Our SMIF reticle transfer machines must hand photomasks on in either of two orientations.
We need a reticle turning stage: the robot sets a reticle down, the stage turns it half a turn, and the robot takes it again.

1. Volume: 40 a year.
2. Reticle: 152.0 to 152.4 mm square, 6.35 mm thick, 0.4 kg with a pellicle hanging up to 7 mm below. Only its lower edges may be touched. The robot may be 2 mm off; the reticle must settle within 0.5 mm of centre each way.
3. Robot: one finger at each of two opposite sides, 20 mm wide, reaching 12 mm in under the glass and 20 mm below its lower face, in both orientations. That face must lie 70 to 80 mm above our deck.
4. Turn: 180° in 6 s or less. Each end position must hold and repeat within 0.2°, play included. The reticle may shift 0.05 mm at most on its seats.
5. Each end position must be adjustable by 5° either way, with the stage bolted down and the nest in place. All signals must still work there.
6. Control: 24 V DC, 150 mA at most, through a 9-pin D-sub. The host holds one of two commands, turn or return. It needs the signals present, home and turned, the last two only within 0.5° of the end.
7. Supplies: clean dry air at 0.4 to 0.6 MPa, and suction at 400 mbar absolute, 5 l/min at most. Both hoses have a 4 mm bore and must come off by hand.
8. If current fails, the table stops within 15°, even if the air fails too. The return of either must not start a move without a command.
9. Clean room, 15 to 30 °C. Air at the turning gaps must flow away from the reticle.
10. Fit: four M6 threads in the deck on 300 x 112 mm. At rest and loaded, 370 x 190 x 90 mm at most; turning parts within a 240 mm circle; 4.5 kg at most.

## Design

The load is small: 0.4 kg, or 1 N on each of four seats. What makes this hard is the stillness at the ends. At the corner of the glass, 108 mm from the axis, 0.2° is 0.38 mm, and the robot will feel all of it. The other fixed points are the low height, the behaviour when current fails, and a mask that lies over the mechanism.

**What turns it**

A geared stepper could do the work within 150 mA. But it needs a driver and a homing run, while the host only holds one of two signals, and its gear play would show at the nest. Air against a hard stop suits two fixed positions, and the air is there.

One rack and a pinion is the plain answer. I need running clearance: the pinion teeth are 0.04 mm thin and the rack gaps 0.04 mm wide, 0.08 mm together. At the 10 mm pitch radius that is 0.46° of play, more than twice the limit. So I use two racks, one each side of the pinion, each pushed by its own single-acting piston. The rack under pressure drives the pinion, and the pinion drives the other rack onto its stop. Both meshes stay loaded for as long as the host holds its command.

Half a turn takes π x 10 = 31.4 mm of stroke. With a 16 mm bore at 0.4 MPa the thrust is 80 N, or 0.80 N·m. A 10 mm bore would give 0.31 N·m; the two seals take about 0.06 of that, and the damper I want takes the other 0.25. I take 16 mm, which leaves about 0.5 N·m to spare. At 0.6 MPa each rack pushes with 121 N. On a stop both tooth forces push the pinion the same way, so its bearings carry about 240 N sideways.

The 20-tooth, module 1 pinion is 42CrMo4, its nitriding not in the model yet; the racks are 303 stainless. With some 7 mm of shared tooth width, 121 N bends a pinion tooth to about 54 MPa (121 / (7 x 1 x 0.32)).

**Landing without moving the glass**

With friction of 0.3 and seats 98.9 mm from the axis, the glass slips at 0.3 x 9.81 x 0.0989 / (0.1524² / 6) = 75 rad/s². A viscous disc damper under the pinion gives 0.25 N·m at 60° a second and steadies the slow air drive. For the last 3 mm, a 6 mm spear on the rack closes a floating seal in the head of the stop screw, and the trapped air leaves through a needle valve. I estimate a peak of 7 rad/s² there.

Stops at the table's rim would be kinder to accuracy, but they would knock and wear right under the glass. Inside the cylinders they are enclosed, and the cushion moves with the stop when it is reset. The price is the short radius: 0.2° is only 0.035 mm at the rack. The stops are M8 x 1, so one turn is 5.7°. They are 17-4PH, which is magnetic, so a small magnet in the spear can hold the rack there without air.

**When the current goes**

A two-position valve with a return spring would send the table home on a power cut. A closed centre would trap air that pushes the table on by an estimated 20° or more. I take a spring-centred 5/3 valve with a pressure centre: both cylinders see the same pressure, the equal pistons cancel, and the damper stops the table. A check valve in the supply keeps the cylinders charged if the air fails too.

**Stacking it under 90 mm**

The base is a 9 mm plate. The actuator body, 116 x 74 x 28 mm in 6061, stands on it with both cylinders side by side, their axes 31.5 mm apart, and the pinion between them. A four-point bearing, 25 x 41 x 8, sits in a boss on top and takes the tilt; a small bearing, 8 x 16 x 5, floats below. That one passes between the rack teeth, which are 18 mm apart, so the whole pinion lifts out upward. One M4 screw clamps hub, bearing and pinion together.

The bearing's retainer leaves 0.3 mm round the hub. Suction through a 0.7 mm orifice draws about 3.7 l/min from the gear chamber; over the gap's 28 mm² that is about 2 m/s, inward. Drive exhaust leaves through its own filter inside the box.

The platform is 161 x 170 x 6 mm, its underside 52 mm above the deck. A finger 20 mm below the glass would dip 3.5 mm into it, so I cut a bay 25 mm wide and 23.5 mm deep in each of two sides. Four supports carry the glass on ledges that fall 0.5 mm inward, so only its edge touches. Supports and side guides are PEI, which is softer than the glass.

**Seeing the ends**

One flag under the table cuts a slot sensor at each end, 0.25 mm before the stop: 0.24° at 60.5 mm radius. The sensors ride on stands that slide 11 mm each way, 10.4°, so they follow the stops. A third sensor looks up at the glass through a slot in table and platform.

**Making forty**

Forty a year pays for no casting or mould. Plates, body, caps and nest pieces are milled; retainer, hub parts and stops are turned; stands, bracket, flag and cover halves are laser-cut sheet. Milling asks for open screw seats and few set-ups: both bearing seats are bored in one, and the cylinders are drilled before the gear chamber breaks into them. Bearings, seals, damper, valve, throttles, needles, couplings and sensors are bought.

**Putting it together**

The racks go in from the air end, so no seal crosses the gear chamber. Then come the pinion from above, main bearing, retainer, the two caps, turntable and damper. The presence sensor is screwed to the base first, then the finished actuator is dowelled down beside it; valve, slot sensors, port wall, tubes, socket wall, board, side walls and cover follow, and the platform and nest last. The supports are set round a gauge plate.

**Against the brief**

The pressure switch and the bleed valve asked for below are not in the model that follows yet, and both hold up its release.

- Volume: met; no piece needs a mould of its own.
- Reticle: centring not shown. The nest is 152.8 mm, so a 152.0 mm glass lies within 0.4 mm of the nest's centre each way. That leaves 0.1 mm for setting the nest on the axis; how the gauge plate is centred that well is to be worked out. The lead-ins catch 2 mm of error, and a 7 mm pellicle clears the nest screws by 3 mm.
- Robot: not shown at the bay's sides: with the robot 2 mm off, a finger clears the rounded corners by little more than 0.3 mm. An end 0.2° out takes 0.22 mm of that, and the milling tolerance can take the rest, so the bay must be wider. The glass lies 74.5 mm above the deck, met, and the bays repeat after half a turn.
- Turn: missed if air returns to empty cylinders under a held command, as the table then runs fast and the glass may slip. Otherwise to be tested, at 15 and 30 °C too, since the damper's oil thins with heat. I expect 5.4 s: about 1 s lost in getting up to speed, 2.7 s at 60° a second and 1.7 s in the cushion. The pressure switch asked for below adds to this. Repeatability and shift also need a test.
- Adjustment: the stops reach 10° each way and home and turned follow. Through a round 6.5 mm hole the presence sensor would see for only about 3° each way, 2° short. So the sight openings in table and platform and the flag's window are slots, 3.5 mm longer along the turn: 2° more each way at 43 mm radius takes 2 x 1.5 = 3 mm. The 3° is an estimate, so the sensor's view at 5°, with and without a glass, is to be tested; the clean air test must cover these larger openings. One cover half comes off for setting.
- Control: current is 21 + 2 x 15 + 20 + 3 x 2 = 77 mA, plus at most 30 mA out through the three signals: 107 of 150 mA, met, with 43 mA left for the pressure switch. Signals are set for 0.24°; to be tested.
- Supplies: couplings release by thumb and their 4.5 mm barbs take the 4 mm hoses, met; suction flow to be tested.
- Current failure: I estimate 4°, or 12° if the air is dumped. When air or current returns, the centred valve feeds both cylinders alike, so I expect no move. Both are to be tested.
- Clean air flow: not shown at the 1 mm gap between turntable and cover. Over its 320 mm² the suction gives 0.2 m/s at most; how much of it enters there, and not through the box's other openings, is to be worked out, then tested.
- Fit: 330 x 171 x 81 mm loaded, 181 mm wide with the stops reset by 5°, against 370 x 190 x 90; a 217 mm turning circle against 240; slots on 300 x 112 mm for the deck's M6: met. The mass of 3.8 kg is an estimate; to be weighed.

Two weak spots must go. If the host holds a command while air returns to empty cylinders, the table runs fast; it must wait a second after the air comes on. A pressure switch behind the check valve must keep both coils off until the cylinders are charged; its setting, and the time it adds when the command changes, are to be tested. The check valve leaves the cylinders charged, and the centred valve shares out again what an override has left, so a tube fitting must be loosened slowly before service. A hand bleed valve, also behind the check valve, must empty both cylinders together instead, and more slowly than the throttles let air out, or the fuller one drives the pinion; whether the table stays still meanwhile is to be tested. Still to be worked out are a port for each behind the check valve, room for both beside the manifold, and the switch's wiring to the board. Until then, safe emptying before service is missed too.

Two more stay open. There is no brake, so a hand can turn the table; the buyer must say whether that is allowed. A support blade bears about 35 N from the side, less than a careless hand, so it must be made thicker. The ratings of valve, damper, seals and needles are still to be confirmed by their suppliers.

design.py (build123d, millimetres) builds the pieces and their assembly, and ends with product, the parts list, where each made piece names the folder of its shop programs. Its other words: bodies: what moves as one, the first standing still; joins: how the copies of a body hold; joints: a tree, each at 0 in the pose drawn; stops: copies that meet at the end of a range; couples: gears, screws, belts and cables; springs: their two ends; order: each copy with the way it comes from, and how far; show: about six seconds of the product at work; stands: false if it is held, hung or bolted down; mounted: what a wall, door or bench holds; part_of: the larger machine; carries: the load of its use; yearly: how many are made in a year; spec: the ratings, loads, sizes and flows of such a product; drives: what moves each axis; tools: tool points with their payload; harnesses: wires and cables with their ends, holds and runs, cut to length; tolerances: datums, sizes and fits that matter, by piece. Part 1 of 3:

FILE: design.py
"""Reticle turntable stage: an air-driven twin-rack actuator in a flat box turns a nest for a 6 inch reticle by half a turn."""
from math import acos, copysign, cos, pi, radians, sin, tan

from build123d import *


# Screw threads: pitch and clearance hole
PITCH = {2: 0.4, 2.5: 0.45, 3: 0.5, 4: 0.7, 5: 0.8, 6: 1}
CLEAR = {2: 2.4, 2.5: 2.7, 3: 3.4, 4: 4.5, 6: 6.6}
CHIP_ROOM = 3  # pitches of plain hole under a blind thread
LEAD_IN = 0.5  # chamfer on what goes into a fit

# Base plate
BASE_L, BASE_W, BASE_T = 325, 150, 9
SLOT_X, SLOT_Y, SLOT_L, SLOT_W = 150, 56, 18, 7  # for M6 screws into the host's deck
JACK_X, JACK_Y, JACK_D, JACK_L = 155, 67, 5, 6  # M5 levelling screws, all four wound back flush
BOLT_D, BOLT_SQUARE = 6, 63.5  # M6 on 2 1/2 inches: base to actuator, and turntable to platform
BOLT_SINK_D, BOLT_SINK = 11, 6
DOWEL_D, DOWEL_L, DOWEL_IN, DOWEL_PRESS = 6.35, 12.7, 7, 0.03  # 1/4 x 1/2 inch
PIN_PRESS, PIN_SLIP, PIN_SLOT_PLAY, PIN_SLOT_L = 0.02, 0.02, 0.04, 1  # a pin is pressed into one piece and slips into the other
BASE_THREAD, BASE_DRILL = 6, 7.2  # blind M3 from above

# Walls and cover
BOX_L, WALL_T, WALL_H = 258, 6, 37.5
END_W = BASE_W - 2 * WALL_T
SIDE_Y, END_X = (BASE_W - WALL_T) / 2, (BOX_L - WALL_T) / 2
SIDE_SCREW_X, END_SCREW_Y, CORNER_PITCH = 88, 44, 25  # all on the walls' middle planes
CORNER_SCREW_Z = ((WALL_H - CORNER_PITCH) / 2, (WALL_H + CORNER_PITCH) / 2)
NOTCH_W, NOTCH_DEEP = 6.5, 3  # seats of the M3 heads
WALL_THREAD = 7  # M3 in the walls' edges
PORT_Y, PORT_Z, PORT_HOLE = 37, 27.5, 13  # for the couplings' 1/2-24 panel thread
ACCESS_D = 9.5  # a hex key reaches the stop screws through the wall
COVER_T, COVER_BEVEL, COVER_SEAM, COVER_GAP, COVER_HOLE = 1.5, 0.6, 0.3, 1, 3.6
COVER_Z = BASE_T + WALL_H

# Turntable and platform
TABLE_D = 101
PLATFORM_L, PLATFORM_W, PLATFORM_T, PLATFORM_Z, PLATFORM_CORNER = 161, 170, 6, 52, 13
PLATFORM_TOP = PLATFORM_Z + PLATFORM_T
BAY_X, BAY_W, BAY_R = 57, 25, 6.5  # room for the robot's gripper
SIGHT_R, SIGHT_D, SIGHT_SLOT = 43, 6.5, 3.5  # the presence sensor looks up through one slot at each end of the turn, also with the stops reset by 5 degrees
PLATFORM_HEAD, PLATFORM_SINK_D = 12, 12.4  # DIN 7991 M6 in a DIN 74 B countersink

# Nest: mask nest for a 6 inch reticle, SEMI P1
RETICLE = 152.4
NEST = RETICLE + 0.4
FOOT_L, FOOT_W, FOOT_T, FOOT_PITCH = 20, 9, 4, 15
GUIDE_X, GUIDE_W, GUIDE_H, GUIDE_LEAD, GUIDE_R = 45, 8, 22, 6, 1
GUIDE_Y = (NEST + FOOT_W) / 2
GUIDE_SLOT, GUIDE_SCREW_Y = 6, 79.5
SUPPORT_X, SUPPORT_Y, SUPPORT_T, SUPPORT_H, SUPPORT_R = 75, 63, 2, 19.5, 2.5  # the blade carries 1 N, and bears 35 N from the side: less than a hand's full force
LEDGE_H, LEDGE_FALL, TIP_LAND = 16.5, 0.5, 0.2  # the ledge slopes, so that only the reticle's edge touches
LEDGE_R = 0.5  # between ledge and lead-in
LEDGE = [(-FOOT_W / 2, LEDGE_H - LEDGE_FALL), (NEST / 2 - SUPPORT_X, LEDGE_H), (FOOT_W / 2 - TIP_LAND, SUPPORT_H)]
GUIDE_SLOPE = [(-FOOT_W / 2, LEDGE_H), (GUIDE_LEAD - FOOT_W / 2, GUIDE_H)]
FINGER_SCREW_D, FINGER_WASHER_T = 2, 0.5  # M2 on DIN 127 B lock washers

# Rack and pinion; teeth, bores and seals are greased with low-speed PFPE clean-room grease
SWING = 180
MODULE, TEETH, PRESSURE_ANGLE, BACKLASH = 1, 20, 20, 0.04
PITCH_R, ROOT_FILLET = MODULE * TEETH / 2, 0.3 * MODULE
ADDENDUM, DEDENDUM = MODULE, 1.25 * MODULE
TIP_D = 2 * (PITCH_R + ADDENDUM)
STROKE = PITCH_R * radians(SWING)
BORE_D, BORE_PITCH, BORE_Z = 16, 31.5, 23.5  # in line with the port wall's key holes
BORE_Y = BORE_PITCH / 2
RACK_D, RACK_L, RACK_FLAT, RACK_GAPS = 15.6, 80, 51, 15
PITCH_LINE = BORE_Y - PITCH_R  # from the rack's axis
WEAR_ID, WEAR_W, WEAR_GROOVE, WEAR_X = 13, 4, 4.15, (-35, 30)
SEAL_ROOT, SEAL_W, SEAL_GROOVE, SEAL_X = 10, 2.1, 2.5, 35.5  # low-friction pneumatic piston seal
RACK_GROOVES = [(x, WEAR_GROOVE, WEAR_ID) for x in WEAR_X] + [(SEAL_X, SEAL_GROOVE, SEAL_ROOT)]
MAGNET_D, MAGNET_L, MAGNET_HOLE, MAGNET_DEEP = 4, 10, 4.1, 10.2  # in the cushion spear: without air it holds the rack on its stop with 4.5 N
AIR_MPA = 0.5
THRUST = AIR_MPA * pi * BORE_D**2 / 4  # N, one piston at a time

# Actuator body and caps
BODY_L, BODY_W, BODY_TOP = 116, 74, 37
BOSS_D, POCKET_D, POCKET_Z, RELIEF_D, RELIEF_Z = 60, 24, 19, 37, 32.8
SEAL_LEAD = 30  # degrees of the cone that eases the piston seal into its bore
BOLT_THREAD, CAP_THREAD, RETAINER_THREAD, DOWEL_ROOM = 11, 10.5, 6, 8.5
SCAVENGE_D, SCAVENGE_Z = 6, 27
CAP_SCREW_Y, CAP_SCREW_DZ, CAP_SINK_D, CAP_SINK = 31.5, 8, 8, 4  # sunk heads leave room for a spanner on the lock nuts, and for the board to slide out
AIR_CAP_T, AIR_CAP_H = 30, 27  # the lock nuts lie beyond the platform's edge, where a spanner reaches them from above
GALLERY_X, GALLERY_D, GALLERY_THREAD = 10, 3.6, 8
CAP_GROOVE_D, CAP_GROOVE_W, CAP_GROOVE_DEEP = 23.2, 2.1, 1.15
VAC_CAP_T, VAC_CAP_H, PLENUM_W, PLENUM_DEEP = 7, 25, 14, 2.5
GASKET_T, GASKET_SEAT, CAP_GASKET_W, CAP_RECESS_W = 1, 0.8, 21.5, 22
STOP_D, STOP_PITCH, STOP_L, STOP_RELIEF_W = 8, 1, 38.5, 2.5
HEAD_BORE, HEAD_BORE_DEEP, HEAD_L, HEAD_SEAL_AT = 12, 12, 9, 7  # the stop's head and neck seal in plain bores: the gallery opens between them,
NECK_BORE, NECK_BORE_DEEP, NECK_END, NECK_SEAL_AT = 10, 19, 19, 17  # no O-ring crosses it, and no air reaches the thread
STOP_PLAY, STOP_LEAD, STOP_SEAL_GROOVE, STOP_SEAL_ROOM = 0.1, 0.35, 2, 1.2  # cords of 1.5, squeezed 20%
HEAD_D, NECK_D = HEAD_BORE - STOP_PLAY, NECK_BORE - STOP_PLAY
STOP_SEALS = [(HEAD_SEAL_AT, HEAD_BORE - 2 * STOP_SEAL_ROOM), (NECK_SEAL_AT, NECK_BORE - 2 * STOP_SEAL_ROOM)]
STOP_CHAMFER, STOP_KEY, STOP_KEY_PLAY, STOP_KEY_DEEP, STOP_KEY_DRILL = 0.7, 4, 0.05, 4.5, 6
AIR_FACE, VAC_FACE = BODY_L / 2 + AIR_CAP_T, -BODY_L / 2 - VAC_CAP_T

# Air cushions. For the last 3 mm (17 degrees) the rack's spear shuts the cup in its stop screw, wherever that is set,
# and the cylinder empties through a needle. The table slows at 7 rad/s2 and lands at 0.1 rad/s; the reticle slips at 75 rad/s2.
SPEAR_D, SPEAR_L, SPEAR_TIP, SPEAR_LEAD = 6, 6.5, 5.4, 1.5
CUP_D, CUP_DEEP, CUP_MOUTH, CUP_LIP = 7, 6, 8, 1.2  # the spear lands on the cup's floor
CUSHION_GROOVE_D, CUSHION_GROOVE_W, CUSHION_FLOAT = 10, 3.7, 0.3
CUP_WAY_D, CUP_WAY_R, CROSS_D, CROSS_AT = 1.5, 2.6, 2, 11  # the ways stay open beside the spear's tip
BLEED_D, BLEED_R, BLEED_ANGLE = 1.6, 7.8, 35
NEEDLE_Y, NEEDLE_THREAD, NEEDLE_DEEP, NEEDLE_WAY = 7.5, 5.5, 10, 2  # under the gripper bay, at either end of the turn
SPEAR_END = RACK_L / 2 + SPEAR_L
STOP_X = STROKE / 2 + SPEAR_END - CUP_DEEP

# Bearings, pinion shaft and the turntable's hub
MAIN_ID, MAIN_OD, MAIN_B, MAIN_Z, MAIN_BALL, MAIN_BALLS = 25, 41, 8, 35.5, 4, 15
MAIN_TOP, MAIN_CIRCLE = MAIN_Z + MAIN_B, (MAIN_ID + MAIN_OD) / 2
LOWER_ID, LOWER_OD, LOWER_B, LOWER_Z, LOWER_LEAD = 8, 16, 5, 14.5, 0.3  # it passes between the racks' teeth, 18 apart, and lifts out with the pinion
CLIP_ROOT, CLIP_GROOVE, CLIP_T = 7.6, 0.9, 0.8  # DIN 471
CLIP_Z = LOWER_Z - CLIP_GROOVE
SHAFT_Z, SQUARE_TOP, SQUARE, SQUARE_PLAY, SQUARE_D = 4.5, 12.8, 6, 0.04, 7.6  # the square end drives the damper
RETAINER_T, RETAINER_R, RETAINER_SCREWS, RETAINER_SINK_D = 3, 25.5, 6, 6.72
RETAINER_NIP = 0.2  # the retainer springs down onto the boss: 0.04 to 0.24, with the seat's depth +-0.04 and the ring's width 0/-0.12
BOSS_TOP = MAIN_TOP - RETAINER_NIP
SHOULDER_D, CLAMP_BORE, CLAMP_T = 29.5, 12.1, 2
HUB_GAP, RETAINER_RELIEF = 0.3, 0.6  # the retainer covers the bearing as a gap seal; suction draws air in through the gap at 2 m/s
RETAINER_BORE = SHOULDER_D + 2 * HUB_GAP
GEAR_Z, GEAR_TOP = 20, MAIN_Z - CLAMP_T
COLLAR_D, COLLAR_Z = 10, LOWER_Z + LOWER_B
SPIGOT_D, SPIGOT_PLAY, SPIGOT_TOP, SPIGOT_THREAD = 12, 0.02, 47.5, 9.5
UNDERCUT_W, UNDERCUT, CENTRE_D = 0.9, 0.2, 2.5  # ground between centres, with a run-out at both shoulders
KEY_B, KEY_L, KEY_IN, KEY_OUT, KEY_Z = 4, 10, 2.5, 1.8, 41  # DIN 6885 A
KEY_BEVEL, KEYWAY_R = 0.25, 0.2  # the key's edges clear the keyway's rounded floor
WELL_D, WELL_Z = 18, 48
HUB_WASHER_D, HUB_WASHER_T, HUB_SINK_D = 17, 4, 8.96  # ISO 10642 M4: at 2 N m it clamps hub, bearing and pinion with 2.3 kN
HUB_Z, HOLLOW_D, HOLLOW_Z, RIM_Z = MAIN_Z + 0.6, 64, 47.3, MAIN_TOP  # the longest hub ends 0.28 short of the narrowest ring's face
PILOT_D, PILOT_PLAY, PILOT_H, REGISTER_DEEP = 30, 0.04, 2, 2.5
PILOT_TOP = PLATFORM_Z + PILOT_H
PIN_D, PIN_L, PIN_OUT, PIN_ROOM = 4, 10, 3, 3.5

# Viscous damper under the pinion: 0.25 N m at 60 degrees a second, which steadies the slow air drive
DAMPER_D, DAMPER_H, DAMPER_TOP, DAMPER_HUB = 43, 9, 12.5, 12
DAMPER_FLANGE, DAMPER_FLANGE_T, DAMPER_PITCH, DAMPER_EAR = 47, 1.6, 56, 9
DAMPER_ROOM, DAMPER_THREAD, DAMPER_WELL = 1, 6, 6

# Valve, manifold and tubes
VALVE_X, VALVE_Y = -111, -45
MANIFOLD_L, MANIFOLD_W, MANIFOLD_H = 46, 22, 18
MANIFOLD_TOP = BASE_T + MANIFOLD_H
MANIFOLD_SCREWS, MANIFOLD_SINK_D, MANIFOLD_SINK = ((-7, -18.5), (7, 18.5)), 6, 3.2
MANIFOLD_THREAD, CHANNEL_W, CHANNEL_DEEP = 6, 3, 2
VALVE_L, VALVE_W, VALVE_H, COIL_L, COIL_W = 46, 15, 15, 21, 7
COILS = (-VALVE_W / 4, VALVE_W / 4)  # both at one end: turn, return
VALVE_SCREWS = ((5.3, -17.5), (-5.3, 17.5))
WAY_PITCH, WAY_X, WAY_D, LOW_PORT, HIGH_PORT = 6, 2.5, 2.5, 5, 13.5
VALVE_WAYS = [(WAY_X if abs(k) < 2 else -WAY_X, k * WAY_PITCH) for k in range(-2, 3)]  # exhaust, A, P, B, exhaust
MANIFOLD_PORTS = {"A": (WAY_X, -WAY_PITCH, LOW_PORT), "P": (WAY_X, 0, HIGH_PORT), "B": (WAY_X, WAY_PITCH, LOW_PORT)}  # where each meets its upright way
EXHAUST_PORT, PORT_OVERRUN = (-WAY_X, 2 * WAY_PITCH, 6), 0.5
MANIFOLD_WAYS = {**MANIFOLD_PORTS, "E": EXHAUST_PORT}
VALVE_GASKET = (11, 30)
SPOOL_D, SPOOL_L, SPOOL_STROKE, SPOOL_RING_D, SPOOL_RING_W = 6, 38, 3, 9.5, 4  # it shifts so far each way from its sprung centre
FILTER_D, FILTER_L = 10, 22
TUBE_D, TUBE_BORE = 4, 2.5
FITTING_D, THROTTLE_D = 5, 6  # ports M5 and M6
FITTING_L, THROTTLE_H, THROTTLE_REACH = 8.5, 10, 17
CHECK_L, CHECK_ORIFICE = 11, 0.7  # it fills both cylinders evenly in 0.2 s, and lets nothing back
SCAVENGE_ORIFICE = 0.7  # it draws 3.7 l/min from the gear chamber
THROTTLE_X, THROTTLE_Y = BODY_L / 2 + GALLERY_X, BODY_W / 2 + THROTTLE_H
FRONT_LANE, BACK_LANE, HOLDER_X = -43.5, 58, -38
HOLDERS = ((HOLDER_X, FRONT_LANE, -1), (-50, BACK_LANE, -1), (HOLDER_X, SIGHT_R, 1))  # place, and the side to which it opens
HOLDER_T, HOLDER_W, HOLDER_H, HOLDER_FOOT, HOLDER_SCREW, HOLDER_WASHER_T = 8, 8, 27, 3, 7.5, 0.5
HOLDER_LIP, HOLDER_TOE, HOLDER_MOUTH, HOLDER_R, HOLDER_PITCH = 2.5, 11.5, 3.2, 1.5, 8
TUBE_Z = (BORE_Z - HOLDER_PITCH, BORE_Z, BORE_Z + HOLDER_PITCH)

# Quick couplings, 1/8 inch flow size; lengths from the wall's outer face
COUPLING_THREAD, COUPLING_PITCH = 12.7, 1.058  # 1/2-24 UNS
COUPLING_AF, COUPLING_HEX, COUPLING_D, COUPLING_L, COUPLING_TAIL = 15.9, 3, 14.5, 12.5, 24  # 5/8 inch across flats
LATCH_AT, LATCH_T, LATCH_W, LATCH_TOP, LATCH_PRESS = 11, 0.8, 10.5, 11, 1
LATCH_SPRING_AT, LATCH_SPRING_SEAT = 6.5, 5.5
NOSE_D, PLUG_AF, PLUG_HEX, PLUG_L, BARB_D = 7.8, 12.7, (15.5, 27.5), 38.5, 4.5
BARB_RIDGES = (30, 32.2, 34.4)
NOSE_SEAL_AT, NOSE_SEAL_ROOT, NOSE_SEAL_GROOVE = 5, 5.4, 2

# Sensors, board and host socket
SENSOR_L, SENSOR_W, SENSOR_H, SENSOR_PITCH, SENSOR_HOLE_Z = 31, 10.8, 20, 25.4, 23
LENS_D, LENS_SEAT = 8, 1
JACKET_OVER = 22  # of the sensor's cable, from the middle of its holder
BRACKET_T, BRACKET_R, BRACKET_L, BRACKET_H, BRACKET_FOOT = 1, 1, 34, 19, 11
BRACKET_Y, BRACKET_PITCH, BRACKET_SCREW_Y = SIGHT_R + SENSOR_W / 2, 15, 54.5
FORK_T, FORK_W, FORK_H, FORK_SLOT, FORK_TOP = 6, 13.4, 12, 6, 41.5  # slot sensors: home behind the turntable, turned in front of it
FORK_EAR_L, FORK_EAR_T, FORK_EAR_H, FORK_PITCH, FORK_HOLE_Z = 19, 2.5, 7, 13, 33
FLAG_R, FLAG_Z, FLAG_T, FLAG_BEND = 61, 38, 1, 1  # one vane, which arrives along +x at both ends of the turn
FLAG_W, FLAG_PAD, FLAG_PITCH, FLAG_WINDOW = 13, 13, 17, 7.5  # the vane spans 12 degrees: it can't run out past a beam
FLAG_EDGE = FLAG_W / 2  # one edge leads going out and the other coming home: the vane is centred, so that both end at this x
FLAG_OVER = 0.25  # its edge cuts the beam so far before the stop: 0.24 degrees, or half a turn of the jack screw
STAND_T, STAND_R, STAND_H, STAND_FOOT, STAND_HEAD = 1.5, 1.5, 28.5, 13.5, 22
STAND_RAIL, STAND_RAIL_H, STAND_RELIEF = (30, 103), 12, 4
STAND_SLIDE, STAND_SCREW_Y = 22, 9.5  # 10.4 degrees each way: the sensors follow the stops over their whole range
STAND_GUIDE_X, STAND_CLAMP_X = 46, 88  # clamp and jack screw lie beyond the platform's edge, beside the stops' lock nuts
STAND_GUIDE_D, STAND_GUIDE_H, STAND_GUIDE_PLAY = 4, 2, 0.3
TAB_X, TAB_H, TAB_HOLE_Z, TAB_SCREW_L = 111.5, 14, 9.5, 25  # the jack screw in the tab pushes against the port wall
TAB_W, TAB_Y = STAND_FOOT - STAND_RELIEF, (STAND_FOOT + STAND_RELIEF) / 2
FORK_INSET = 1  # of the slot's middle from the vane, whose edge runs inward toward the ends of the stops' range
FORK_X, FORK_Y = FLAG_EDGE - FLAG_OVER, FLAG_R - FORK_INSET + FORK_W / 2
STAND_Y = FORK_Y + STAND_T
BOARD_X, BOARD_Y, BOARD_L, BOARD_W, BOARD_T = -97, 38, 50, 56, 1.6
BOARD_EDGE, BOARD_HOLE, BOARD_SLIDE = 4, 3.2, 4.4
STANDOFF_H, STANDOFF_THREAD, STANDOFF_NECK, STANDOFF_WASHER_T = 10, 6, 0.75, 1
BOARD_Z = BASE_T + STANDOFF_WASHER_T + STANDOFF_H
LAMP_X, LAMP_Y, LAMP_PITCH, LAMP_H, LAMP_HOLE = -21, 10, 6, 2, 3.5  # on the board; the lamps lie in holes of the socket wall
LAMP_LEADS, LAMP_LEAD_HOLE = 2.54, 0.9
SOCKET_Y = 22
SOCKET_PITCH, SOCKET_FLANGE, SOCKET_TAIL, SOCKET_CUTOUT = 25, 0.8, 9, (19.8, 11.4, 3.2)  # D-sub 9, IEC 60807-3
SOCKET_PINS = [(2.77 * (k - 2), 1.42) for k in range(5)] + [(2.77 * (k - 1.5), -1.42) for k in range(4)]

UP = (Align.CENTER, Align.CENTER, Align.MIN)
DOWN = (Align.CENTER, Align.CENTER, Align.MAX)
WAYS = {"+x": (1, 0, 0), "-x": (-1, 0, 0), "+y": (0, 1, 0), "-y": (0, -1, 0), "+z": (0, 0, 1), "-z": (0, 0, -1)}
SIDES = ((-1, "-y"), (1, "+y"))  # front and back


def facing(way, x, y, z):
    """A place whose own z points that way; on an upright face its own y points up."""
    across = {"+x": "+y", "-x": "-y", "+y": "-x"}.get(way, "+x")
    return Plane((x, y, z), WAYS[across], WAYS[way]).location


def four(x, y):
    return [(-x, -y), (x, -y), (x, y), (-x, y)]


# Hole patterns
BOLTS = four(BOLT_SQUARE / 2, BOLT_SQUARE / 2)
DOWELS = [(-BOLT_SQUARE / 2, 0), (BOLT_SQUARE / 2, 0)]
SIGHTS = [(0, -SIGHT_R), (0, SIGHT_R)]
SIDE_SCREWS = [(k * SIDE_SCREW_X, s * SIDE_Y) for s in (-1, 1) for k in (-1, 0, 1)]
SIDE_NOTCHES = [(x, y + copysign(NOTCH_W / 2, y)) for x, y in SIDE_SCREWS]
CORNER_SCREWS = [(s * END_X, z) for s in (-1, 1) for z in CORNER_SCREW_Z]
CORNER_NOTCHES = [(x + copysign(NOTCH_W / 2, x), z) for x, z in CORNER_SCREWS]
END_SCREWS = four(END_X, END_SCREW_Y)
COVER_SCREWS = four(SIDE_SCREW_X, SIDE_Y) + END_SCREWS
BRACKET_SCREWS = [(s * BRACKET_PITCH / 2, BRACKET_SCREW_Y) for s in (-1, 1)]
FINGER_SCREWS = [p for s in (-1, 1) for p in four(SUPPORT_X, SUPPORT_Y + s * FOOT_PITCH / 2) + four(GUIDE_X + s * FOOT_PITCH / 2, GUIDE_SCREW_Y)]
BOARD_HOLES = four(BOARD_L / 2 - BOARD_EDGE, BOARD_W / 2 - BOARD_EDGE)
STANDOFFS = [(BOARD_X + x, BOARD_Y + y) for x, y in BOARD_HOLES]
LAMPS = [(LAMP_X, LAMP_Y + k * LAMP_PITCH) for k in (1, 0, -1)]  # present, turned, home
LAMP_WINDOWS = [(0, BOARD_Y + y, BOARD_Z - BASE_T + BOARD_T + LAMP_H) for _, y in LAMPS]
MANIFOLD_FEET = [(VALVE_X + x, VALVE_Y + y) for x, y in MANIFOLD_SCREWS]
HOLDER_SCREWS = [(x, y + side * HOLDER_SCREW) for x, y, side in HOLDERS]
DAMPER_SCREWS = [(0, s * DAMPER_PITCH / 2) for s in (-1, 1)]
FLAG_SCREWS = [(s * FLAG_PITCH / 2, SIGHT_R) for s in (-1, 1)]
STAND_SLOTS = [(STAND_GUIDE_X, STAND_GUIDE_D + STAND_GUIDE_PLAY), (STAND_CLAMP_X, CLEAR[3])]
STAND_GUIDES, STAND_SCREWS = [[(x - FLAG_OVER, s * (STAND_Y - STAND_SCREW_Y)) for s in (1, -1)] for x, _ in STAND_SLOTS]
AIR_CAP_SCREWS, VAC_CAP_SCREWS = four(CAP_SCREW_Y, CAP_SCREW_DZ), (-CAP_SCREW_Y, CAP_SCREW_Y)
BLEEDS = [(s * (BORE_Y - BLEED_R * cos(radians(BLEED_ANGLE))), BLEED_R * sin(radians(BLEED_ANGLE))) for s in (-1, 1)]
NEEDLES = [(GALLERY_X, s * NEEDLE_Y, AIR_CAP_H / 2) for s in (-1, 1)]
CUP_WAYS = [("-z", s * CUP_WAY_R, 0, CUP_DEEP) for s in (-1, 1)]
BORES = (-BORE_Y, BORE_Y)
RETAINER_HOLES = [(place.position.X, place.position.Y) for place in PolarLocations(RETAINER_R, RETAINER_SCREWS)]
SIDE_WALL_THREADS = [("-z", k * SIDE_SCREW_X, 0, 0) for k in (-1, 0, 1)] + [("+z", k * SIDE_SCREW_X, 0, WALL_H) for k in (-1, 1)]
END_WALL_THREADS = ([(way, 0, s * END_SCREW_Y, z) for way, z in (("-z", 0), ("+z", WALL_H)) for s in (-1, 1)]
                    + [(way, 0, s * END_W / 2, z) for way, s in (("-y", -1), ("+y", 1)) for z in CORNER_SCREW_Z])


def turned(*profile):
    """A solid of revolution about z, from (diameter, z) corners."""
    with BuildPart() as solid:
        with BuildSketch(Plane.XZ):
            with BuildLine():
                Polyline(*[(d / 2, z) for d, z in profile], close=True)
            make_face()
        revolve(axis=Axis.Z)
    return solid.part


def drilled(d, depth):
    """The room of a blind hole below z = 0, with the drill's point."""
    return turned((0, 0), (d, 0), (d, -depth), (0, -depth - 0.3 * d))


def tapped(d, depth, drill_depth=None):
    """The room of a blind tapped hole below z = 0."""
    core, deep = d - PITCH[d], drill_depth or depth + CHIP_ROOM * PITCH[d]
    return turned((0, 0), (d, 0), (d, -depth), (core, -depth), (core, -deep), (0, -deep - 0.3 * core))


def ring(bore, outside, height):
    return turned((bore, 0), (outside, 0), (outside, height), (bore, height))


def hexagon(af, z0, z1, rotation=0):
    """A hexagon with turned corners."""
    bevel = 0.06 * af
    with BuildPart() as bar:
        with BuildSketch(Plane.XY.offset(z0)):
            RegularPolygon(af / 2, 6, major_radius=False, rotation=rotation)
        extrude(amount=z1 - z0)
        add(turned((0, z0), (0.97 * af, z0), (1.18 * af, z0 + bevel), (1.18 * af, z1 - bevel), (0.97 * af, z1), (0, z1)), mode=Mode.INTERSECT)
    return bar.part


def key_socket(af, top, depth):
    with BuildPart() as socket:
        with BuildSketch(Plane.XY.offset(top)):
            RegularPolygon(af / 2, 6, major_radius=False)
        extrude(amount=-depth)
    return socket.part


# ---------------------------------------------------------------- Housing

def make_base_plate():
    with BuildPart() as base:
        with BuildSketch():
            Rectangle(BASE_L, BASE_W)
            with Locations(*four(SLOT_X, SLOT_Y)):
                SlotOverall(SLOT_L, SLOT_W, mode=Mode.SUBTRACT)
        extrude(amount=BASE_T)
        with BuildSketch():  # the side screws' seats are open to the edge
            with Locations(*SIDE_NOTCHES):
                SlotCenterToCenter(NOTCH_W, NOTCH_W, rotation=90)
            with Locations(*END_SCREWS):
                Circle(NOTCH_W / 2)
        extrude(amount=NOTCH_DEEP, mode=Mode.SUBTRACT)
        with Locations(*SIDE_SCREWS, *END_SCREWS):
            Hole(CLEAR[3] / 2)
        with Locations(*[facing("-z", x, y, 0) for x, y in BOLTS]):
            CounterBoreHole(CLEAR[BOLT_D] / 2, BOLT_SINK_D / 2, BOLT_SINK)
        with Locations(*DOWELS):
            Hole((DOWEL_D - DOWEL_PRESS) / 2)
        with Locations(*four(JACK_X, JACK_Y)):
            Hole(JACK_D / 2)
        with Locations(*BRACKET_SCREWS):
            Hole(3 / 2)
        with Locations(*[(x, y, BASE_T) for x, y in STANDOFFS + MANIFOLD_FEET + HOLDER_SCREWS + STAND_GUIDES + STAND_SCREWS]):  # blind
            add(tapped(3, BASE_THREAD, BASE_DRILL), mode=Mode.SUBTRACT)
        with Locations((0, 0, BASE_T)):  # well for the damper
            Cylinder((DAMPER_D + DAMPER_ROOM) / 2, DAMPER_WELL, align=DOWN, mode=Mode.SUBTRACT)
    return base.part


def make_side_wall():
    """Its outer face looks to -y."""
    with BuildPart() as wall:
        Box(BOX_L, WALL_T, WALL_H, align=UP)
        with BuildSketch(Plane.XZ.offset(WALL_T / 2)):
            with Locations(*CORNER_NOTCHES):
                SlotCenterToCenter(NOTCH_W, NOTCH_W)
        extrude(amount=-NOTCH_DEEP, mode=Mode.SUBTRACT)
        with Locations(*[facing("-y", x, 0, z) for x, z in CORNER_SCREWS]):
            Hole(CLEAR[3] / 2)
        with Locations(*[facing(*place) for place in SIDE_WALL_THREADS]):
            add(tapped(3, WALL_THREAD), mode=Mode.SUBTRACT)
    return wall.part


def end_wall():
    with BuildPart() as wall:
        Box(WALL_T, END_W, WALL_H, align=UP)
        with Locations(*[facing(*place) for place in END_WALL_THREADS]):
            add(tapped(3, WALL_THREAD), mode=Mode.SUBTRACT)
    return wall.part


def make_port_wall():
    with BuildPart() as wall:
        add(end_wall())
        with Locations(*[facing("+x", 0, s * PORT_Y, PORT_Z - BASE_T) for s in (-1, 1)]):
            Hole(PORT_HOLE / 2)
        with Locations(*[facing("+x", 0, y, BORE_Z - BASE_T) for y in BORES]):
            Hole(ACCESS_D / 2)
    return wall.part


def make_socket_wall():
    with BuildPart() as wall:
        add(end_wall())
        with BuildSketch(Plane.YZ):  # D-sub 9 cut-out and threads for its jack posts
            with Locations((SOCKET_Y, PORT_Z - BASE_T)):
                RectangleRounded(*SOCKET_CUTOUT)
                with GridLocations(SOCKET_PITCH, 0, 2, 1):
                    Circle(3 / 2)
        extrude(amount=WALL_T, both=True, mode=Mode.SUBTRACT)
        with Locations(*[facing("-x", *place) for place in LAMP_WINDOWS]):
            Hole(LAMP_HOLE / 2)
    return wall.part


def make_cover_half():
    """The half at +x; it slides out from under the platform."""
    with BuildPart() as cover:
        with BuildSketch():
            with Locations((COVER_SEAM / 2, 0)):
                Rectangle((BOX_L - COVER_SEAM) / 2, BASE_W, align=(Align.MIN, Align.CENTER))
            Circle(TABLE_D / 2 + COVER_GAP, mode=Mode.SUBTRACT)
        extrude(amount=COVER_T)
        chamfer(cover.edges().group_by(Axis.Z)[0], COVER_BEVEL)
        with Locations(*[(x, y) for x, y in COVER_SCREWS if x > 0]):
            Hole(COVER_HOLE / 2)
    return cover.part


# ---------------------------------------------------------------- Nest

def make_platform():
    with BuildPart() as platform:
        with BuildSketch():
            Rectangle(PLATFORM_L, PLATFORM_W)
            chamfer(vertices(), PLATFORM_CORNER)
            with GridLocations(PLATFORM_L, 0, 2, 1):
                RectangleRounded(PLATFORM_L - 2 * BAY_X, BAY_W, BAY_R, mode=Mode.SUBTRACT)
            with Locations(*SIGHTS):
                SlotCenterToCenter(SIGHT_SLOT, SIGHT_D, mode=Mode.SUBTRACT)
        extrude(amount=PLATFORM_T)
        with Locations(*[(x, y, PLATFORM_T) for x, y in BOLTS]):
            CounterSinkHole(CLEAR[BOLT_D] / 2, PLATFORM_SINK_D / 2, counter_sink_angle=90)
        with Locations(*FINGER_SCREWS):
            Hole(FINGER_SCREW_D / 2)
        Cylinder(PILOT_D / 2, REGISTER_DEEP, align=UP, mode=Mode.SUBTRACT)  # register
        with BuildSketch():  # slot for the clocking pin
            with Locations((SIGHT_R, 0)):
                SlotCenterToCenter(PIN_SLOT_L, PIN_D + PIN_SLOT_PLAY)
        extrude(amount=PIN_ROOM, mode=Mode.SUBTRACT)
    return platform.part


def make_reticle_support():
    """The reticle lies toward -x."""
    with BuildPart() as support:
        with BuildSketch(Plane.YZ):
            Rectangle(FOOT_L, FOOT_T, align=(Align.CENTER, Align.MIN))
            Rectangle(SUPPORT_T, SUPPORT_H, align=(Align.CENTER, Align.MIN))
            fillet(vertices().group_by(Axis.Y)[1].sort_by(Axis.X)[1:3], SUPPORT_R)
        extrude(amount=FOOT_W / 2, both=True)
        with BuildSketch(Plane.XZ):  # ledge and lead-in
            Polygon(*LEDGE, (-FOOT_W / 2, SUPPORT_H), align=None)
            fillet(vertices().sort_by_distance(LEDGE[1])[0], LEDGE_R)
        extrude(amount=SUPPORT_T, both=True, mode=Mode.SUBTRACT)
        with GridLocations(0, FOOT_PITCH, 1, 2):
            Hole(CLEAR[FINGER_SCREW_D] / 2)
    return support.part


def make_side_guide():
    """The reticle lies toward -y."""
    with BuildPart() as guide:
        with BuildSketch(Plane.XZ):
            Rectangle(FOOT_L, FOOT_T, align=(Align.CENTER, Align.MIN))
            Rectangle(GUIDE_W, GUIDE_H, align=(Align.CENTER, Align.MIN))
            fillet(vertices().group_by(Axis.Y)[1].sort_by(Axis.X)[1:3], GUIDE_R)
        extrude(amount=FOOT_W / 2, both=True)
        with BuildSketch():
            with GridLocations(FOOT_PITCH, 0, 2, 1):
                SlotOverall(GUIDE_SLOT, CLEAR[FINGER_SCREW_D], rotation=90)
        extrude(amount=FOOT_T, mode=Mode.SUBTRACT)
        with BuildSketch(Plane.YZ):  # the lead-in ends level with the ledges
            Polygon(*GUIDE_SLOPE, (-FOOT_W / 2, GUIDE_H), align=None)
        extrude(amount=GUIDE_W, both=True, mode=Mode.SUBTRACT)
    return guide.part


# ---------------------------------------------------------------- Actuator
# Body, pinion and turntable have their origin on the axis, at the base's underside.

def make_actuator_body():
    end, cone = BODY_L / 2, LEAD_IN / tan(radians(SEAL_LEAD))
    with BuildPart() as body:
        with Locations((0, 0, BASE_T)):
            Box(BODY_L, BODY_W, BODY_TOP - BASE_T, align=UP)
            Cylinder(BOSS_D / 2, BOSS_TOP - BASE_T, align=UP)
        # bearing seats and gear chamber
        add(turned((0, BASE_T), (LOWER_OD, BASE_T), (LOWER_OD, POCKET_Z - LOWER_LEAD), (LOWER_OD + 2 * LOWER_LEAD, POCKET_Z), (POCKET_D, POCKET_Z),
                   (POCKET_D, RELIEF_Z), (RELIEF_D, RELIEF_Z), (RELIEF_D, MAIN_Z), (MAIN_OD, MAIN_Z), (MAIN_OD, BOSS_TOP - LEAD_IN),
                   (MAIN_OD + 2 * LEAD_IN, BOSS_TOP), (0, BOSS_TOP)), mode=Mode.SUBTRACT)
        with Locations(*[facing("+x", 0, y, BORE_Z) for y in BORES]):  # cylinders, with a lead-in for the seals
            add(turned((0, -end), (BORE_D, -end), (BORE_D, end - cone), (BORE_D + 2 * LEAD_IN, end), (0, end)), mode=Mode.SUBTRACT)
        with Locations(facing("-x", -end, 0, SCAVENGE_Z)):
            Cylinder(SCAVENGE_D / 2, end, align=DOWN, mode=Mode.SUBTRACT)
        with BuildSketch(Plane.XY.offset(BASE_T)):  # recess for the damper's flange
            Circle((DAMPER_FLANGE + DAMPER_ROOM) / 2)
            SlotCenterToCenter(DAMPER_PITCH, DAMPER_EAR + DAMPER_ROOM, rotation=90)
        extrude(amount=DAMPER_TOP - BASE_T, mode=Mode.SUBTRACT)
        with Locations(*[facing("-z", x, y, DAMPER_TOP) for x, y in DAMPER_SCREWS]):
            add(tapped(3, DAMPER_THREAD), mode=Mode.SUBTRACT)
        with Locations((0, 0, BOSS_TOP)), Locations(*RETAINER_HOLES):
            add(tapped(3, RETAINER_THREAD), mode=Mode.SUBTRACT)
        with Locations(*[facing("+x", end, y, BORE_Z + dz) for y, dz in AIR_CAP_SCREWS], *[facing("-x", -end, y, BORE_Z) for y in VAC_CAP_SCREWS]):
            add(tapped(4, CAP_THREAD), mode=Mode.SUBTRACT)
        with Locations(*[facing("-z", x, y, BASE_T) for x, y in BOLTS]):
            add(tapped(BOLT_D, BOLT_THREAD), mode=Mode.SUBTRACT)
        with Locations(facing("-z", *DOWELS[0], BASE_T)):  # a hole and a slot for the dowels
            add(drilled(DOWEL_D + PIN_SLIP, DOWEL_ROOM), mode=Mode.SUBTRACT)
        with BuildSketch(Plane.XY.offset(BASE_T)):
            with Locations(DOWELS[1]):
                SlotCenterToCenter(PIN_SLOT_L, DOWEL_D + PIN_SLOT_PLAY)
        extrude(amount=DOWEL_ROOM, mode=Mode.SUBTRACT)
    return body.part


def make_rack_piston():
    """Along x, the seal and the cushion spear at +x, the teeth toward +y."""
    flank = tan(radians(PRESSURE_ANGLE))
    gap = pi * MODULE / 4 + BACKLASH / 2
    with BuildSketch() as tooth_gap:
        Polygon(*[(s * (gap + h * flank), h) for s, h in ((-1, -DEDENDUM), (1, -DEDENDUM), (1, ADDENDUM), (-1, ADDENDUM))], align=None)
        fillet(vertices().group_by(Axis.Y)[0], ROOT_FILLET)
    with BuildPart() as rack:
        with BuildSketch():
            Rectangle(RACK_L, RACK_D / 2, align=(Align.CENTER, Align.MIN))
            chamfer(vertices().group_by(Axis.Y)[-1], LEAD_IN)
            for x, width, d in RACK_GROOVES:
                with Locations((x, d / 2)):
                    Rectangle(width, RACK_D, align=(Align.CENTER, Align.MIN), mode=Mode.SUBTRACT)
        revolve(axis=Axis.X)
        with BuildSketch():
            with Locations((0, PITCH_LINE + ADDENDUM)):
                Rectangle(RACK_FLAT, RACK_D, align=(Align.CENTER, Align.MIN))
            with Locations((0, PITCH_LINE)), GridLocations(pi * MODULE, 0, RACK_GAPS, 1):
                add(tooth_gap.sketch)
        extrude(amount=RACK_D, both=True, mode=Mode.SUBTRACT)
        with Locations(facing("+x", RACK_L / 2, 0, 0)):
            add(turned((0, 0), (SPEAR_D, 0), (SPEAR_D, SPEAR_L - SPEAR_LEAD), (SPEAR_TIP, SPEAR_L), (0, SPEAR_L)))
        with Locations(facing("+x", SPEAR_END, 0, 0)):
            Cylinder(MAGNET_HOLE / 2, MAGNET_DEEP, align=DOWN, mode=Mode.SUBTRACT)
    return rack.part


def pinion_outline():
    """Involute teeth, one of them on +x."""
    base_r, root_r, tip_r = PITCH_R * cos(radians(PRESSURE_ANGLE)), PITCH_R - DEDENDUM, TIP_D / 2
    radii = [base_r + (tip_r - base_r) * (k / 4) ** 2 for k in range(5)]

    def involute(r):
        return tan(acos(base_r / r)) - acos(base_r / r)

    def flank(r, tooth, side):
        half = (pi * MODULE / 2 - BACKLASH) / (2 * PITCH_R) + involute(PITCH_R) - involute(max(r, base_r))
        angle = 2 * pi * tooth / TEETH + side * half
        return r * cos(angle), r * sin(angle)

    with BuildSketch(Plane.XY.offset(GEAR_Z)) as outline:
        with BuildLine():
            for k in range(TEETH):
                for side in (-1, 1):
                    Line(flank(root_r, k, side), flank(base_r, k, side))
                    Spline(*[flank(r, k, side) for r in radii])
                ThreePointArc(*[flank(tip_r, k, side) for side in (-1, 0, 1)])
                ThreePointArc(flank(root_r, k, 1), flank(root_r, k + 0.5, 0), flank(root_r, k + 1, -1))
        make_face()
        fillet(vertices().sort_by_distance((0, 0))[:2 * TEETH], ROOT_FILLET)
    return outline.sketch


def make_pinion_shaft():
    spigot = SPIGOT_D - SPIGOT_PLAY
    with BuildPart() as pinion:
        add(turned((0, SHAFT_Z + CENTRE_D * cos(radians(30))), (CENTRE_D, SHAFT_Z), (SQUARE_D - 4 * LEAD_IN, SHAFT_Z), (SQUARE_D, SHAFT_Z + 2 * LEAD_IN),
                   (SQUARE_D, SQUARE_TOP), (LOWER_ID, SQUARE_TOP + (LOWER_ID - SQUARE_D) / 2), (LOWER_ID, COLLAR_Z), (COLLAR_D, COLLAR_Z),
                   (COLLAR_D, GEAR_Z), (spigot, GEAR_Z), (spigot, SPIGOT_TOP - LEAD_IN), (spigot - 2 * LEAD_IN, SPIGOT_TOP), (0, SPIGOT_TOP)))
        with BuildSketch(Plane.XY.offset(SHAFT_Z)):
            Circle(LOWER_ID)
            Rectangle(SQUARE - SQUARE_PLAY, SQUARE - SQUARE_PLAY, mode=Mode.SUBTRACT)
        extrude(amount=SQUARE_TOP - SHAFT_Z, mode=Mode.SUBTRACT)
        extrude(pinion_outline(), amount=GEAR_TOP - GEAR_Z, dir=(0, 0, 1))
        with BuildSketch(Plane.XZ):  # the teeth's lower ends are bevelled to the pitch circle, and slide in between the racks
            Polygon((PITCH_R, GEAR_Z), (PITCH_R + 2 * ADDENDUM, GEAR_Z), (PITCH_R + 2 * ADDENDUM, GEAR_Z + 2 * ADDENDUM), align=None)
        revolve(axis=Axis.Z, mode=Mode.SUBTRACT)
        for d, z in ((LOWER_ID, COLLAR_Z - UNDERCUT_W), (spigot, GEAR_TOP)):
            with Locations((0, 0, z)):
                add(ring(d - 2 * UNDERCUT, d + 2 * UNDERCUT, UNDERCUT_W), mode=Mode.SUBTRACT)
        with Locations((0, 0, CLIP_Z)):
            add(ring(CLIP_ROOT, COLLAR_D, CLIP_GROOVE), mode=Mode.SUBTRACT)
        with BuildSketch(Plane.YZ.offset(SPIGOT_D / 2)):
            with Locations((0, KEY_Z)):
                SlotOverall(KEY_L, KEY_B, rotation=90)
        extrude(amount=-KEY_IN, mode=Mode.SUBTRACT)
        fillet(pinion.faces(Select.LAST).filter_by(Plane.YZ).edges(), KEYWAY_R)
        with Locations((0, 0, SPIGOT_TOP)):
            add(tapped(4, SPIGOT_THREAD), mode=Mode.SUBTRACT)
    return pinion.part


def make_turntable():
    pilot = PILOT_D - PILOT_PLAY
    with BuildPart() as table:
        add(turned((SPIGOT_D, HUB_Z + LEAD_IN), (SPIGOT_D + 2 * LEAD_IN, HUB_Z), (MAIN_ID - 2 * LEAD_IN, HUB_Z), (MAIN_ID, HUB_Z + LEAD_IN),
                   (MAIN_ID, MAIN_TOP), (SHOULDER_D, MAIN_TOP), (SHOULDER_D, HOLLOW_Z), (HOLLOW_D, HOLLOW_Z), (HOLLOW_D, RIM_Z),
                   (TABLE_D, RIM_Z), (TABLE_D, PLATFORM_Z), (pilot, PLATFORM_Z), (pilot, PILOT_TOP - LEAD_IN), (pilot - 2 * LEAD_IN, PILOT_TOP),
                   (WELL_D, PILOT_TOP), (WELL_D, WELL_Z), (SPIGOT_D, WELL_Z)))
        Box(SPIGOT_D / 2 + KEY_OUT, KEY_B, PILOT_TOP, align=(Align.MIN, Align.CENTER, Align.MIN), mode=Mode.SUBTRACT)
        with Locations(*BOLTS):
            Hole(BOLT_D / 2)
        with BuildSketch(Plane.XY.offset(RIM_Z)):
            with Locations(*SIGHTS):
                SlotCenterToCenter(SIGHT_SLOT, SIGHT_D)
        extrude(amount=PLATFORM_Z - RIM_Z, mode=Mode.SUBTRACT)
        with Locations((SIGHT_R, 0)):
            Hole((PIN_D - PIN_PRESS) / 2)
        with Locations(*FLAG_SCREWS):
            Hole(3 / 2)
    return table.part


def make_bearing_retainer():
    with BuildPart() as retainer:
        add(ring(RETAINER_BORE, BOSS_D, RETAINER_T))
        Cylinder(RELIEF_D / 2, RETAINER_RELIEF, align=UP, mode=Mode.SUBTRACT)  # it bears on the outer ring only
        with Locations((0, 0, RETAINER_T)), Locations(*RETAINER_HOLES):
            CounterSinkHole(CLEAR[3] / 2, RETAINER_SINK_D / 2, counter_sink_angle=90)
    return retainer.part


def make_bearing_clamp_ring():
    with BuildPart() as clamp:
        Cylinder(SHOULDER_D / 2, CLAMP_T, align=UP)
        Hole(CLAMP_BORE / 2)
    return clamp.part

def make_hub_washer():
    with BuildPart() as washer:
        Cylinder(HUB_WASHER_D / 2, HUB_WASHER_T, align=UP)
        with Locations((0, 0, HUB_WASHER_T)):
            CounterSinkHole(CLEAR[4] / 2, HUB_SINK_D / 2, counter_sink_angle=90)
    return washer.part


def make_air_cap():
    """It seats on x = 0. A gallery from each end feeds the nearer cylinder through its stop screw, and runs on to the foot of its cushion needle."""
    cone = STOP_LEAD / tan(radians(SEAL_LEAD))
    with BuildPart() as cap:
        Box(AIR_CAP_T, BODY_W, AIR_CAP_H, align=(Align.MIN, Align.CENTER, Align.CENTER))
        with Locations(*[facing("+x", 0, y, 0) for y in BORES]):
            Hole(STOP_D / 2)
            for d, start, end in ((HEAD_BORE, 0, HEAD_BORE_DEEP), (NECK_BORE, HEAD_BORE_DEEP, NECK_BORE_DEEP)):
                add(turned((0, start), (d + 2 * STOP_LEAD, start), (d, start + cone), (d, end), (0, end)), mode=Mode.SUBTRACT)
            add(ring(CAP_GROOVE_D - 2 * CAP_GROOVE_W, CAP_GROOVE_D, CAP_GROOVE_DEEP), mode=Mode.SUBTRACT)
        with Locations(*[facing("+x", AIR_CAP_T, y, z) for y, z in AIR_CAP_SCREWS]):
            CounterBoreHole(CLEAR[4] / 2, CAP_SINK_D / 2, CAP_SINK)
        with Locations(*[facing(way, GALLERY_X, side * BODY_W / 2, 0) for side, way in SIDES]):
            add(tapped(THROTTLE_D, GALLERY_THREAD), mode=Mode.SUBTRACT)
            add(drilled(GALLERY_D, BODY_W / 2 - NEEDLE_Y), mode=Mode.SUBTRACT)
        with Locations(*NEEDLES):
            add(tapped(FITTING_D, NEEDLE_THREAD, NEEDLE_DEEP), mode=Mode.SUBTRACT)
            add(drilled(NEEDLE_WAY, AIR_CAP_H / 2), mode=Mode.SUBTRACT)
        with Locations(*[facing("-x", 0, y, z) for y, z in BLEEDS]):
            add(drilled(BLEED_D, GALLERY_X), mode=Mode.SUBTRACT)
    return cap.part


def make_vacuum_cap():
    """It seats on x = 0. Its plenum joins the cylinders' idle ends and the gear chamber to the suction port."""
    with BuildPart() as cap:
        Box(VAC_CAP_T, BODY_W, VAC_CAP_H, align=(Align.MAX, Align.CENTER, Align.CENTER))
        for width, depth in ((CAP_RECESS_W, GASKET_SEAT), (PLENUM_W, PLENUM_DEEP)):
            with BuildSketch(Plane.YZ):
                SlotCenterToCenter(BORE_PITCH, width)
            extrude(amount=-depth, mode=Mode.SUBTRACT)
        with Locations(*[facing("-x", -VAC_CAP_T, y, 0) for y in VAC_CAP_SCREWS]):
            CounterBoreHole(CLEAR[4] / 2, CAP_SINK_D / 2, CAP_SINK)
        with Locations(facing("-x", 0, 0, 0)):
            Hole(FITTING_D / 2)
    return cap.part


def make_cap_gasket():
    with BuildPart() as gasket:
        with BuildSketch():
            SlotCenterToCenter(BORE_PITCH, CAP_GASKET_W)
            SlotCenterToCenter(BORE_PITCH, BORE_D, mode=Mode.SUBTRACT)
        extrude(amount=GASKET_T)
    return gasket.part


def make_stop_screw():
    """The cup in its head opens on z = 0; the cup's floor sets the angle and is the magnet's keeper. It goes into the cap from inside, so that it can't be screwed out."""
    core, groove_end = STOP_D - 2 * STOP_CHAMFER, CUP_LIP + CUSHION_GROOVE_W
    with BuildPart() as screw:
        add(turned((0, 0), (HEAD_D - 2 * LEAD_IN, 0), (HEAD_D, LEAD_IN), (HEAD_D, HEAD_L), (NECK_D, HEAD_L), (NECK_D, NECK_END), (core, NECK_END),
                   (core, NECK_END + STOP_RELIEF_W), (STOP_D, NECK_END + STOP_RELIEF_W), (STOP_D, STOP_L - STOP_CHAMFER), (core, STOP_L), (0, STOP_L)))
        for at, root in STOP_SEALS:
            with Locations((0, 0, at - STOP_SEAL_GROOVE / 2)):
                add(ring(root, HEAD_BORE, STOP_SEAL_GROOVE), mode=Mode.SUBTRACT)
        add(turned((0, 0), (CUP_MOUTH, 0), (CUP_MOUTH, CUP_LIP), (CUSHION_GROOVE_D, CUP_LIP), (CUSHION_GROOVE_D, groove_end), (CUP_D, groove_end),
                   (CUP_D, CUP_DEEP), (0, CUP_DEEP)), mode=Mode.SUBTRACT)
        with Locations(*[facing(*place) for place in CUP_WAYS]):
            add(drilled(CUP_WAY_D, CROSS_AT - CUP_DEEP), mode=Mode.SUBTRACT)
        with Locations(facing("+x", 0, 0, CROSS_AT)):
            Hole(CROSS_D / 2)
        with Locations((0, 0, STOP_L)):
            add(drilled(STOP_KEY, STOP_KEY_DRILL), mode=Mode.SUBTRACT)
        add(key_socket(STOP_KEY + STOP_KEY_PLAY, STOP_L, STOP_KEY_DEEP), mode=Mode.SUBTRACT)
    return screw.part


# ---------------------------------------------------------------- Made pieces of the air and sensor circuits

def make_valve_manifold():
    """A channel under the valve joins both exhausts to the filter in port E."""
    with BuildPart() as manifold:
        Box(MANIFOLD_W, MANIFOLD_L, MANIFOLD_H, align=UP)
        with BuildSketch(Plane.XY.offset(MANIFOLD_H)):
            with Locations((-WAY_X, 0)):
                SlotCenterToCenter(4 * WAY_PITCH, CHANNEL_W, rotation=90)
        extrude(amount=-CHANNEL_DEEP, mode=Mode.SUBTRACT)
        for x, y, z in MANIFOLD_WAYS.values():
            with Locations((x, y, MANIFOLD_H)):
                add(drilled(WAY_D, MANIFOLD_H - z), mode=Mode.SUBTRACT)
        for x, y, z in MANIFOLD_PORTS.values():
            with Locations(facing("+x", MANIFOLD_W / 2, y, z)):
                add(tapped(FITTING_D, MANIFOLD_THREAD, MANIFOLD_W / 2 - x + PORT_OVERRUN), mode=Mode.SUBTRACT)
        x, y, z = EXHAUST_PORT
        with Locations(facing("+y", x, MANIFOLD_L / 2, z)):
            add(tapped(FITTING_D, MANIFOLD_THREAD, MANIFOLD_L / 2 - y + PORT_OVERRUN), mode=Mode.SUBTRACT)
        with Locations(*[(x, y, MANIFOLD_H) for x, y in VALVE_SCREWS]):
            add(tapped(2.5, MANIFOLD_THREAD), mode=Mode.SUBTRACT)
        with Locations(*[(x, y, MANIFOLD_H) for x, y in MANIFOLD_SCREWS]):
            CounterBoreHole(CLEAR[3] / 2, MANIFOLD_SINK_D / 2, MANIFOLD_SINK)
    return manifold.part


def make_tube_holder():
    """Three tubes or cables along x snap in from -y."""
    with BuildPart() as holder:
        with BuildSketch(Plane.YZ):
            with Locations((-HOLDER_LIP, 0)):
                Rectangle(HOLDER_W, HOLDER_H, align=(Align.MIN, Align.MIN))
            Rectangle(HOLDER_TOE, HOLDER_FOOT, align=(Align.MAX, Align.MIN))
            fillet(vertices().sort_by_distance((-HOLDER_LIP, HOLDER_FOOT))[0], HOLDER_R)
            with Locations(*[(0, z - BASE_T) for z in TUBE_Z]):
                Circle(TUBE_D / 2, mode=Mode.SUBTRACT)
                Rectangle(TUBE_D, HOLDER_MOUTH, align=(Align.MAX, Align.CENTER), mode=Mode.SUBTRACT)
        extrude(amount=HOLDER_T / 2, both=True)
        with Locations((0, -HOLDER_SCREW)):
            Hole(CLEAR[3] / 2)
    return holder.part


def bent_angle(length, foot, height, t, radius):
    """Its upright leg's back lies on y = 0, its foot points to +y."""
    with BuildPart() as angle:
        with BuildSketch(Plane.YZ):
            Polygon((0, 0), (foot, 0), (foot, t), (t, t), (t, height), (0, height), align=None)
            fillet(vertices().sort_by_distance((0, 0))[0], radius + t)
            fillet(vertices().sort_by_distance((t, t))[0], radius)
        extrude(amount=length / 2, both=True)
    return angle.part


def make_turned_sensor_stand():
    """The sensor sits at the vane's leading edge, on the head of a rail which slides along x on the base."""
    start, end = STAND_RAIL
    nose = FLAG_EDGE - STAND_HEAD / 2
    with BuildPart() as stand:
        with Locations(((nose + end) / 2, 0)):
            add(bent_angle(end - nose, STAND_FOOT, STAND_H, STAND_T, STAND_R))
        with BuildSketch(Plane.XZ):
            Polygon((nose + STAND_HEAD, STAND_H), (start, STAND_RAIL_H), (end, STAND_RAIL_H), (end, STAND_H), align=None)
            with Locations((start, 0)):
                Rectangle(start - nose, STAND_RELIEF, align=(Align.MAX, Align.MIN))
        extrude(amount=-STAND_FOOT, mode=Mode.SUBTRACT)
        with Locations(Location((TAB_X, TAB_Y, 0), (0, 0, 90))):
            add(bent_angle(TAB_W, TAB_X - end, TAB_H, STAND_T, STAND_R))
        with BuildSketch():
            for x, width in STAND_SLOTS:
                with Locations((x, STAND_SCREW_Y)):
                    SlotCenterToCenter(STAND_SLIDE, width)
        extrude(amount=STAND_T, mode=Mode.SUBTRACT)
        with Locations(*[facing("-y", FLAG_EDGE + s * FORK_PITCH / 2, 0, FORK_HOLE_Z - BASE_T) for s in (-1, 1)], facing("+x", TAB_X, TAB_Y, TAB_HOLE_Z)):
            Hole(3 / 2)
    return stand.part


def make_home_sensor_stand():
    with BuildPart() as stand:
        add(make_turned_sensor_stand())
        mirror(about=Plane.XZ, mode=Mode.REPLACE)
    return stand.part
